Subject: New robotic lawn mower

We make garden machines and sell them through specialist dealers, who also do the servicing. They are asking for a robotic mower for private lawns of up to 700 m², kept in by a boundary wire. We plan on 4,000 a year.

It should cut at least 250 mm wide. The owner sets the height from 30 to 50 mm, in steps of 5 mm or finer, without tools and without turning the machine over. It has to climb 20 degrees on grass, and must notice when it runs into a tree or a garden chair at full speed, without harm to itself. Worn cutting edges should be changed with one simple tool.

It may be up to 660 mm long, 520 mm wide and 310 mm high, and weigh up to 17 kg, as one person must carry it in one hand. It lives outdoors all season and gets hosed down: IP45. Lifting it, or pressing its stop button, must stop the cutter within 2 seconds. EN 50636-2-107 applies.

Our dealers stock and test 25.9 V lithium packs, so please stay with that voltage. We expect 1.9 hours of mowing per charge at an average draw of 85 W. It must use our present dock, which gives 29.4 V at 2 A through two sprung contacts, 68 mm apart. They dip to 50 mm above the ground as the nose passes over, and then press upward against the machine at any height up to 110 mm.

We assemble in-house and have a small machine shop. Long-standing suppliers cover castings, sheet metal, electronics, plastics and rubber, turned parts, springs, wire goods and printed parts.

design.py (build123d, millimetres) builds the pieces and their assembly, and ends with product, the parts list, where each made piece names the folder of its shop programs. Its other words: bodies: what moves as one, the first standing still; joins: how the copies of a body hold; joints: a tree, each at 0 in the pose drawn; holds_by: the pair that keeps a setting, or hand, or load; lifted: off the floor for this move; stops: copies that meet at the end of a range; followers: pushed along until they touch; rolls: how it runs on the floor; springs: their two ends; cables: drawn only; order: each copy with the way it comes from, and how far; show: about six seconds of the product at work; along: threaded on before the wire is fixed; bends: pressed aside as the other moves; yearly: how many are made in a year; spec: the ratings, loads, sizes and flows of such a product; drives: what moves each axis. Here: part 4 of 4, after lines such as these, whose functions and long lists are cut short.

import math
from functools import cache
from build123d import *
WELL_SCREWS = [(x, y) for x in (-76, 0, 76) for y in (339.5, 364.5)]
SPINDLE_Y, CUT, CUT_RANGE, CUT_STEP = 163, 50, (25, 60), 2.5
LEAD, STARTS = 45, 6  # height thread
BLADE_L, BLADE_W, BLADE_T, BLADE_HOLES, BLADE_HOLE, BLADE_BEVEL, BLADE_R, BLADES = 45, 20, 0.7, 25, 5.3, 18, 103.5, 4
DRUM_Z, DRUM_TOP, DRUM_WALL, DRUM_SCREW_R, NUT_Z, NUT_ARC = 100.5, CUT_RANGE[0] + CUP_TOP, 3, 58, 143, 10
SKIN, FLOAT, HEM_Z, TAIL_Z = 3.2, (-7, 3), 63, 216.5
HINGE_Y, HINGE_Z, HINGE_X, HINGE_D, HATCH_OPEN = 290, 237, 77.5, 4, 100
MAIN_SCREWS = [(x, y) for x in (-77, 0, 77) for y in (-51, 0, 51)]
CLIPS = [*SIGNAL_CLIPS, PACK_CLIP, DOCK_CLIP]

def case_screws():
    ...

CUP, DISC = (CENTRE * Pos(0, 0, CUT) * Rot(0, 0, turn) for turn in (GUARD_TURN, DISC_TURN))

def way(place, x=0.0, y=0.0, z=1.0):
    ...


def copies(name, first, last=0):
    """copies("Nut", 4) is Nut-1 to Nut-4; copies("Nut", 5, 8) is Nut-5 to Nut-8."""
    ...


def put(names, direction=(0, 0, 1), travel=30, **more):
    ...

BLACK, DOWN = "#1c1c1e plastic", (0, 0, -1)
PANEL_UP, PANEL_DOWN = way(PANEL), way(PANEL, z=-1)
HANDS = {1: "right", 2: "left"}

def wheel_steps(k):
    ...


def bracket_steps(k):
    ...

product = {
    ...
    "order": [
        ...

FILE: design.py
        put(copies("Stud sleeve", 4), (0, 1, 0)), put(copies("Stud O-ring", 4), (0, 1, 0)), put(copies("Charging plate", 2), (0, 1, 0)), put(copies("Bonded seal", 4), (0, 1, 0), 10), put(copies("Plate screw", 4), (0, 1, 0), 20),
        *(put(copies(name, count), (0, -1, 0), 14) for name, count in (("Stud washer", 4), ("Backing nut", 4), ("Ring terminal", 2), ("Terminal nut", 4))),
        put(copies("Buffer insert", 2), (0, 1, 0)), *(put([f"Buffer-{k}", f"Buffer stud-{k}"], (0, 1, 0)) for k in HANDS),
        {"group": "coils", "steps": [{"put": ["Coil cover-1"]}, put(copies("Boundary coil", 2))]}, put("Coil gasket-1", DOWN), put("@coils", DOWN), put(copies("Coil cover screw", len(WELL_SCREWS)), travel=90),
        put("Cup wiper-1", travel=70), put("Seal ring-1", travel=70), put("Drum-1", travel=70), put(copies("Drum screw", 4), travel=70),
        {"group": "cutter", "steps": [{"put": ["Motor cup-1"]}, put(["Cutter motor-1", "Spindle-1"], travel=150), put(copies("Cutter motor washer", 4), DOWN), put(copies("Cutter motor screw", 4), DOWN), put("Spindle seal-1", DOWN, 40),
                                      put("Disc hub-1", DOWN), put("Spindle nut-1", DOWN), put("Disc hub set screw-1", way(DISC, -1, 0, 0), 50)]},
        put("@cutter", travel=120, lead=LEAD, at=[0, SPINDLE_Y, NUT_Z]),
        put("Height knob-1", travel=60), put(copies("Knob screw", 4)),
        put("Board tray-1", travel=70), put(copies("Tray screw", 4), travel=70), put("Detent leaf-1", (0, -1, 0), 10), put(copies("Leaf screw", 2)),
        put("Main board-1"), put(copies("Main board screw", len(MAIN_SCREWS))), put("Cutter board-1", travel=60), put(copies("Cutter board screw", 4), travel=60),
        put("Battery-1", travel=80), put("Battery pad-1"), put("Battery strap-1", travel=80), put(copies("Strap screw", 2), travel=80),
        put(copies("Cable clip", len(CLIPS)), travel=60), put(copies("Clip screw", len(CLIPS)), travel=60),
        {"group": "panel", "steps": [
            {"put": ["Panel-1"]}, put("Pane-1", PANEL_UP), put("Stop collar-1", PANEL_UP), put("Stop button seal-1", PANEL_UP), put(["Stop button body-1", "Stop button head-1"], PANEL_UP, 50), put("Stop button nut-1", PANEL_DOWN, 40),
            put(copies("Electrode O-ring", 2), PANEL_UP), put(copies("Rain electrode", 2), PANEL_UP), put(copies("Sealing washer", 2), PANEL_DOWN),
            put(copies("Backing nut", 5, 6), PANEL_DOWN), put(copies("Ring terminal", 3, 4), PANEL_DOWN), put(copies("Terminal nut", 5, 6), PANEL_DOWN),
            put([*copies("Orange key", 2), "Violet key-1", "Blue key-1", "Green key-1"], PANEL_DOWN),
            {"group": "key board", "steps": [{"put": ["Key board-1"]}, put("Display-1", PANEL_UP)]}, put("@key board", PANEL_DOWN), put(copies("Key board screw", 4), PANEL_DOWN)]},
        {"group": "cover", "steps": [
            {"put": ["Cover-1"]}, put("Knob seal-1"), put("Vent O-ring-1"), put("Vent-1"), put("Vent nut-1", DOWN), put(["Main switch-1", "Main switch rocker-1"]), put("Bump board-1", DOWN), put(copies("Bump board screw", 2), DOWN),
            put("Panel gasket-1", PANEL_UP), put("@panel", PANEL_UP, 50), put(copies("Panel screw", 4), PANEL_DOWN),
            put(copies("Shell post", 4)), put(copies("Post cap", 4), travel=50), put(copies("Post screw", 8))]},
        put("Rim gasket-1"), put("@cover", travel=130), put(copies("Case screw", len(case_screws())), DOWN),
        put("Guard-1", DOWN, 60), put(copies("Guard screw", 4), DOWN),
        {"group": "disc", "steps": [{"put": ["Disc-1"]}, *(put(copies(name, BLADES), DOWN) for name in ("Blade insert", "Blade washer", "Blade", "Blade screw"))]},
        put("@disc", DOWN), put(copies("Disc screw", 3), DOWN),
        *wheel_steps(1), *wheel_steps(2),
        {"group": "hatch", "steps": [{"put": ["Hatch-1"]}, put("Latch strike-1", DOWN)]},
        {"group": "shell", "steps": [
            {"put": ["Shell-1"]}, put([*copies("Stud insert", 4), "Bump magnet-1"], DOWN), put(copies("Ball stud", 4), DOWN), put(["Push latch-1", "Push latch plunger-1"], travel=50),
            *bracket_steps(1), *bracket_steps(2), put(copies("Bracket screw", 4), DOWN), put("@hatch", travel=70),
            put(copies("Hinge nut", 2), DOWN), put("Hinge screw-1", (-1, 0, 0), 18), put("Hinge screw-2", (1, 0, 0), 18)]},
        put("@shell", travel=230),
    ],
    "show": [
        {"move": {"hatch": HATCH_OPEN}, "seconds": 0.7},
        {"move": {"cutting height": -140}, "seconds": 0.9},
        {"move": {"hatch": 0}, "seconds": 0.6},
        {"move": {"roll": -200}, "seconds": 0.7},
        {"move": {"roll": -100, "right castor swivel.turn": 180, "left castor swivel.turn": -180, "spindle": 540}, "seconds": 0.5, "steady": True},
        {"move": {"roll": 460, "spindle": 3240}, "seconds": 1.6, "steady": True},
        {"move": {"shell float": FLOAT[0], "spindle": 3600}, "seconds": 0.3},
        {"move": {"shell float": 0, "roll": 260, "right castor swivel.turn": 0, "left castor swivel.turn": 0, "spindle": 5040}, "seconds": 0.9, "steady": True},
    ],
    "spec": {"size": [460, 600, 280], "grams": 14700, "volts": 25.9, "watts": 85, "ip": 45, "run_hours": 1.9},
}
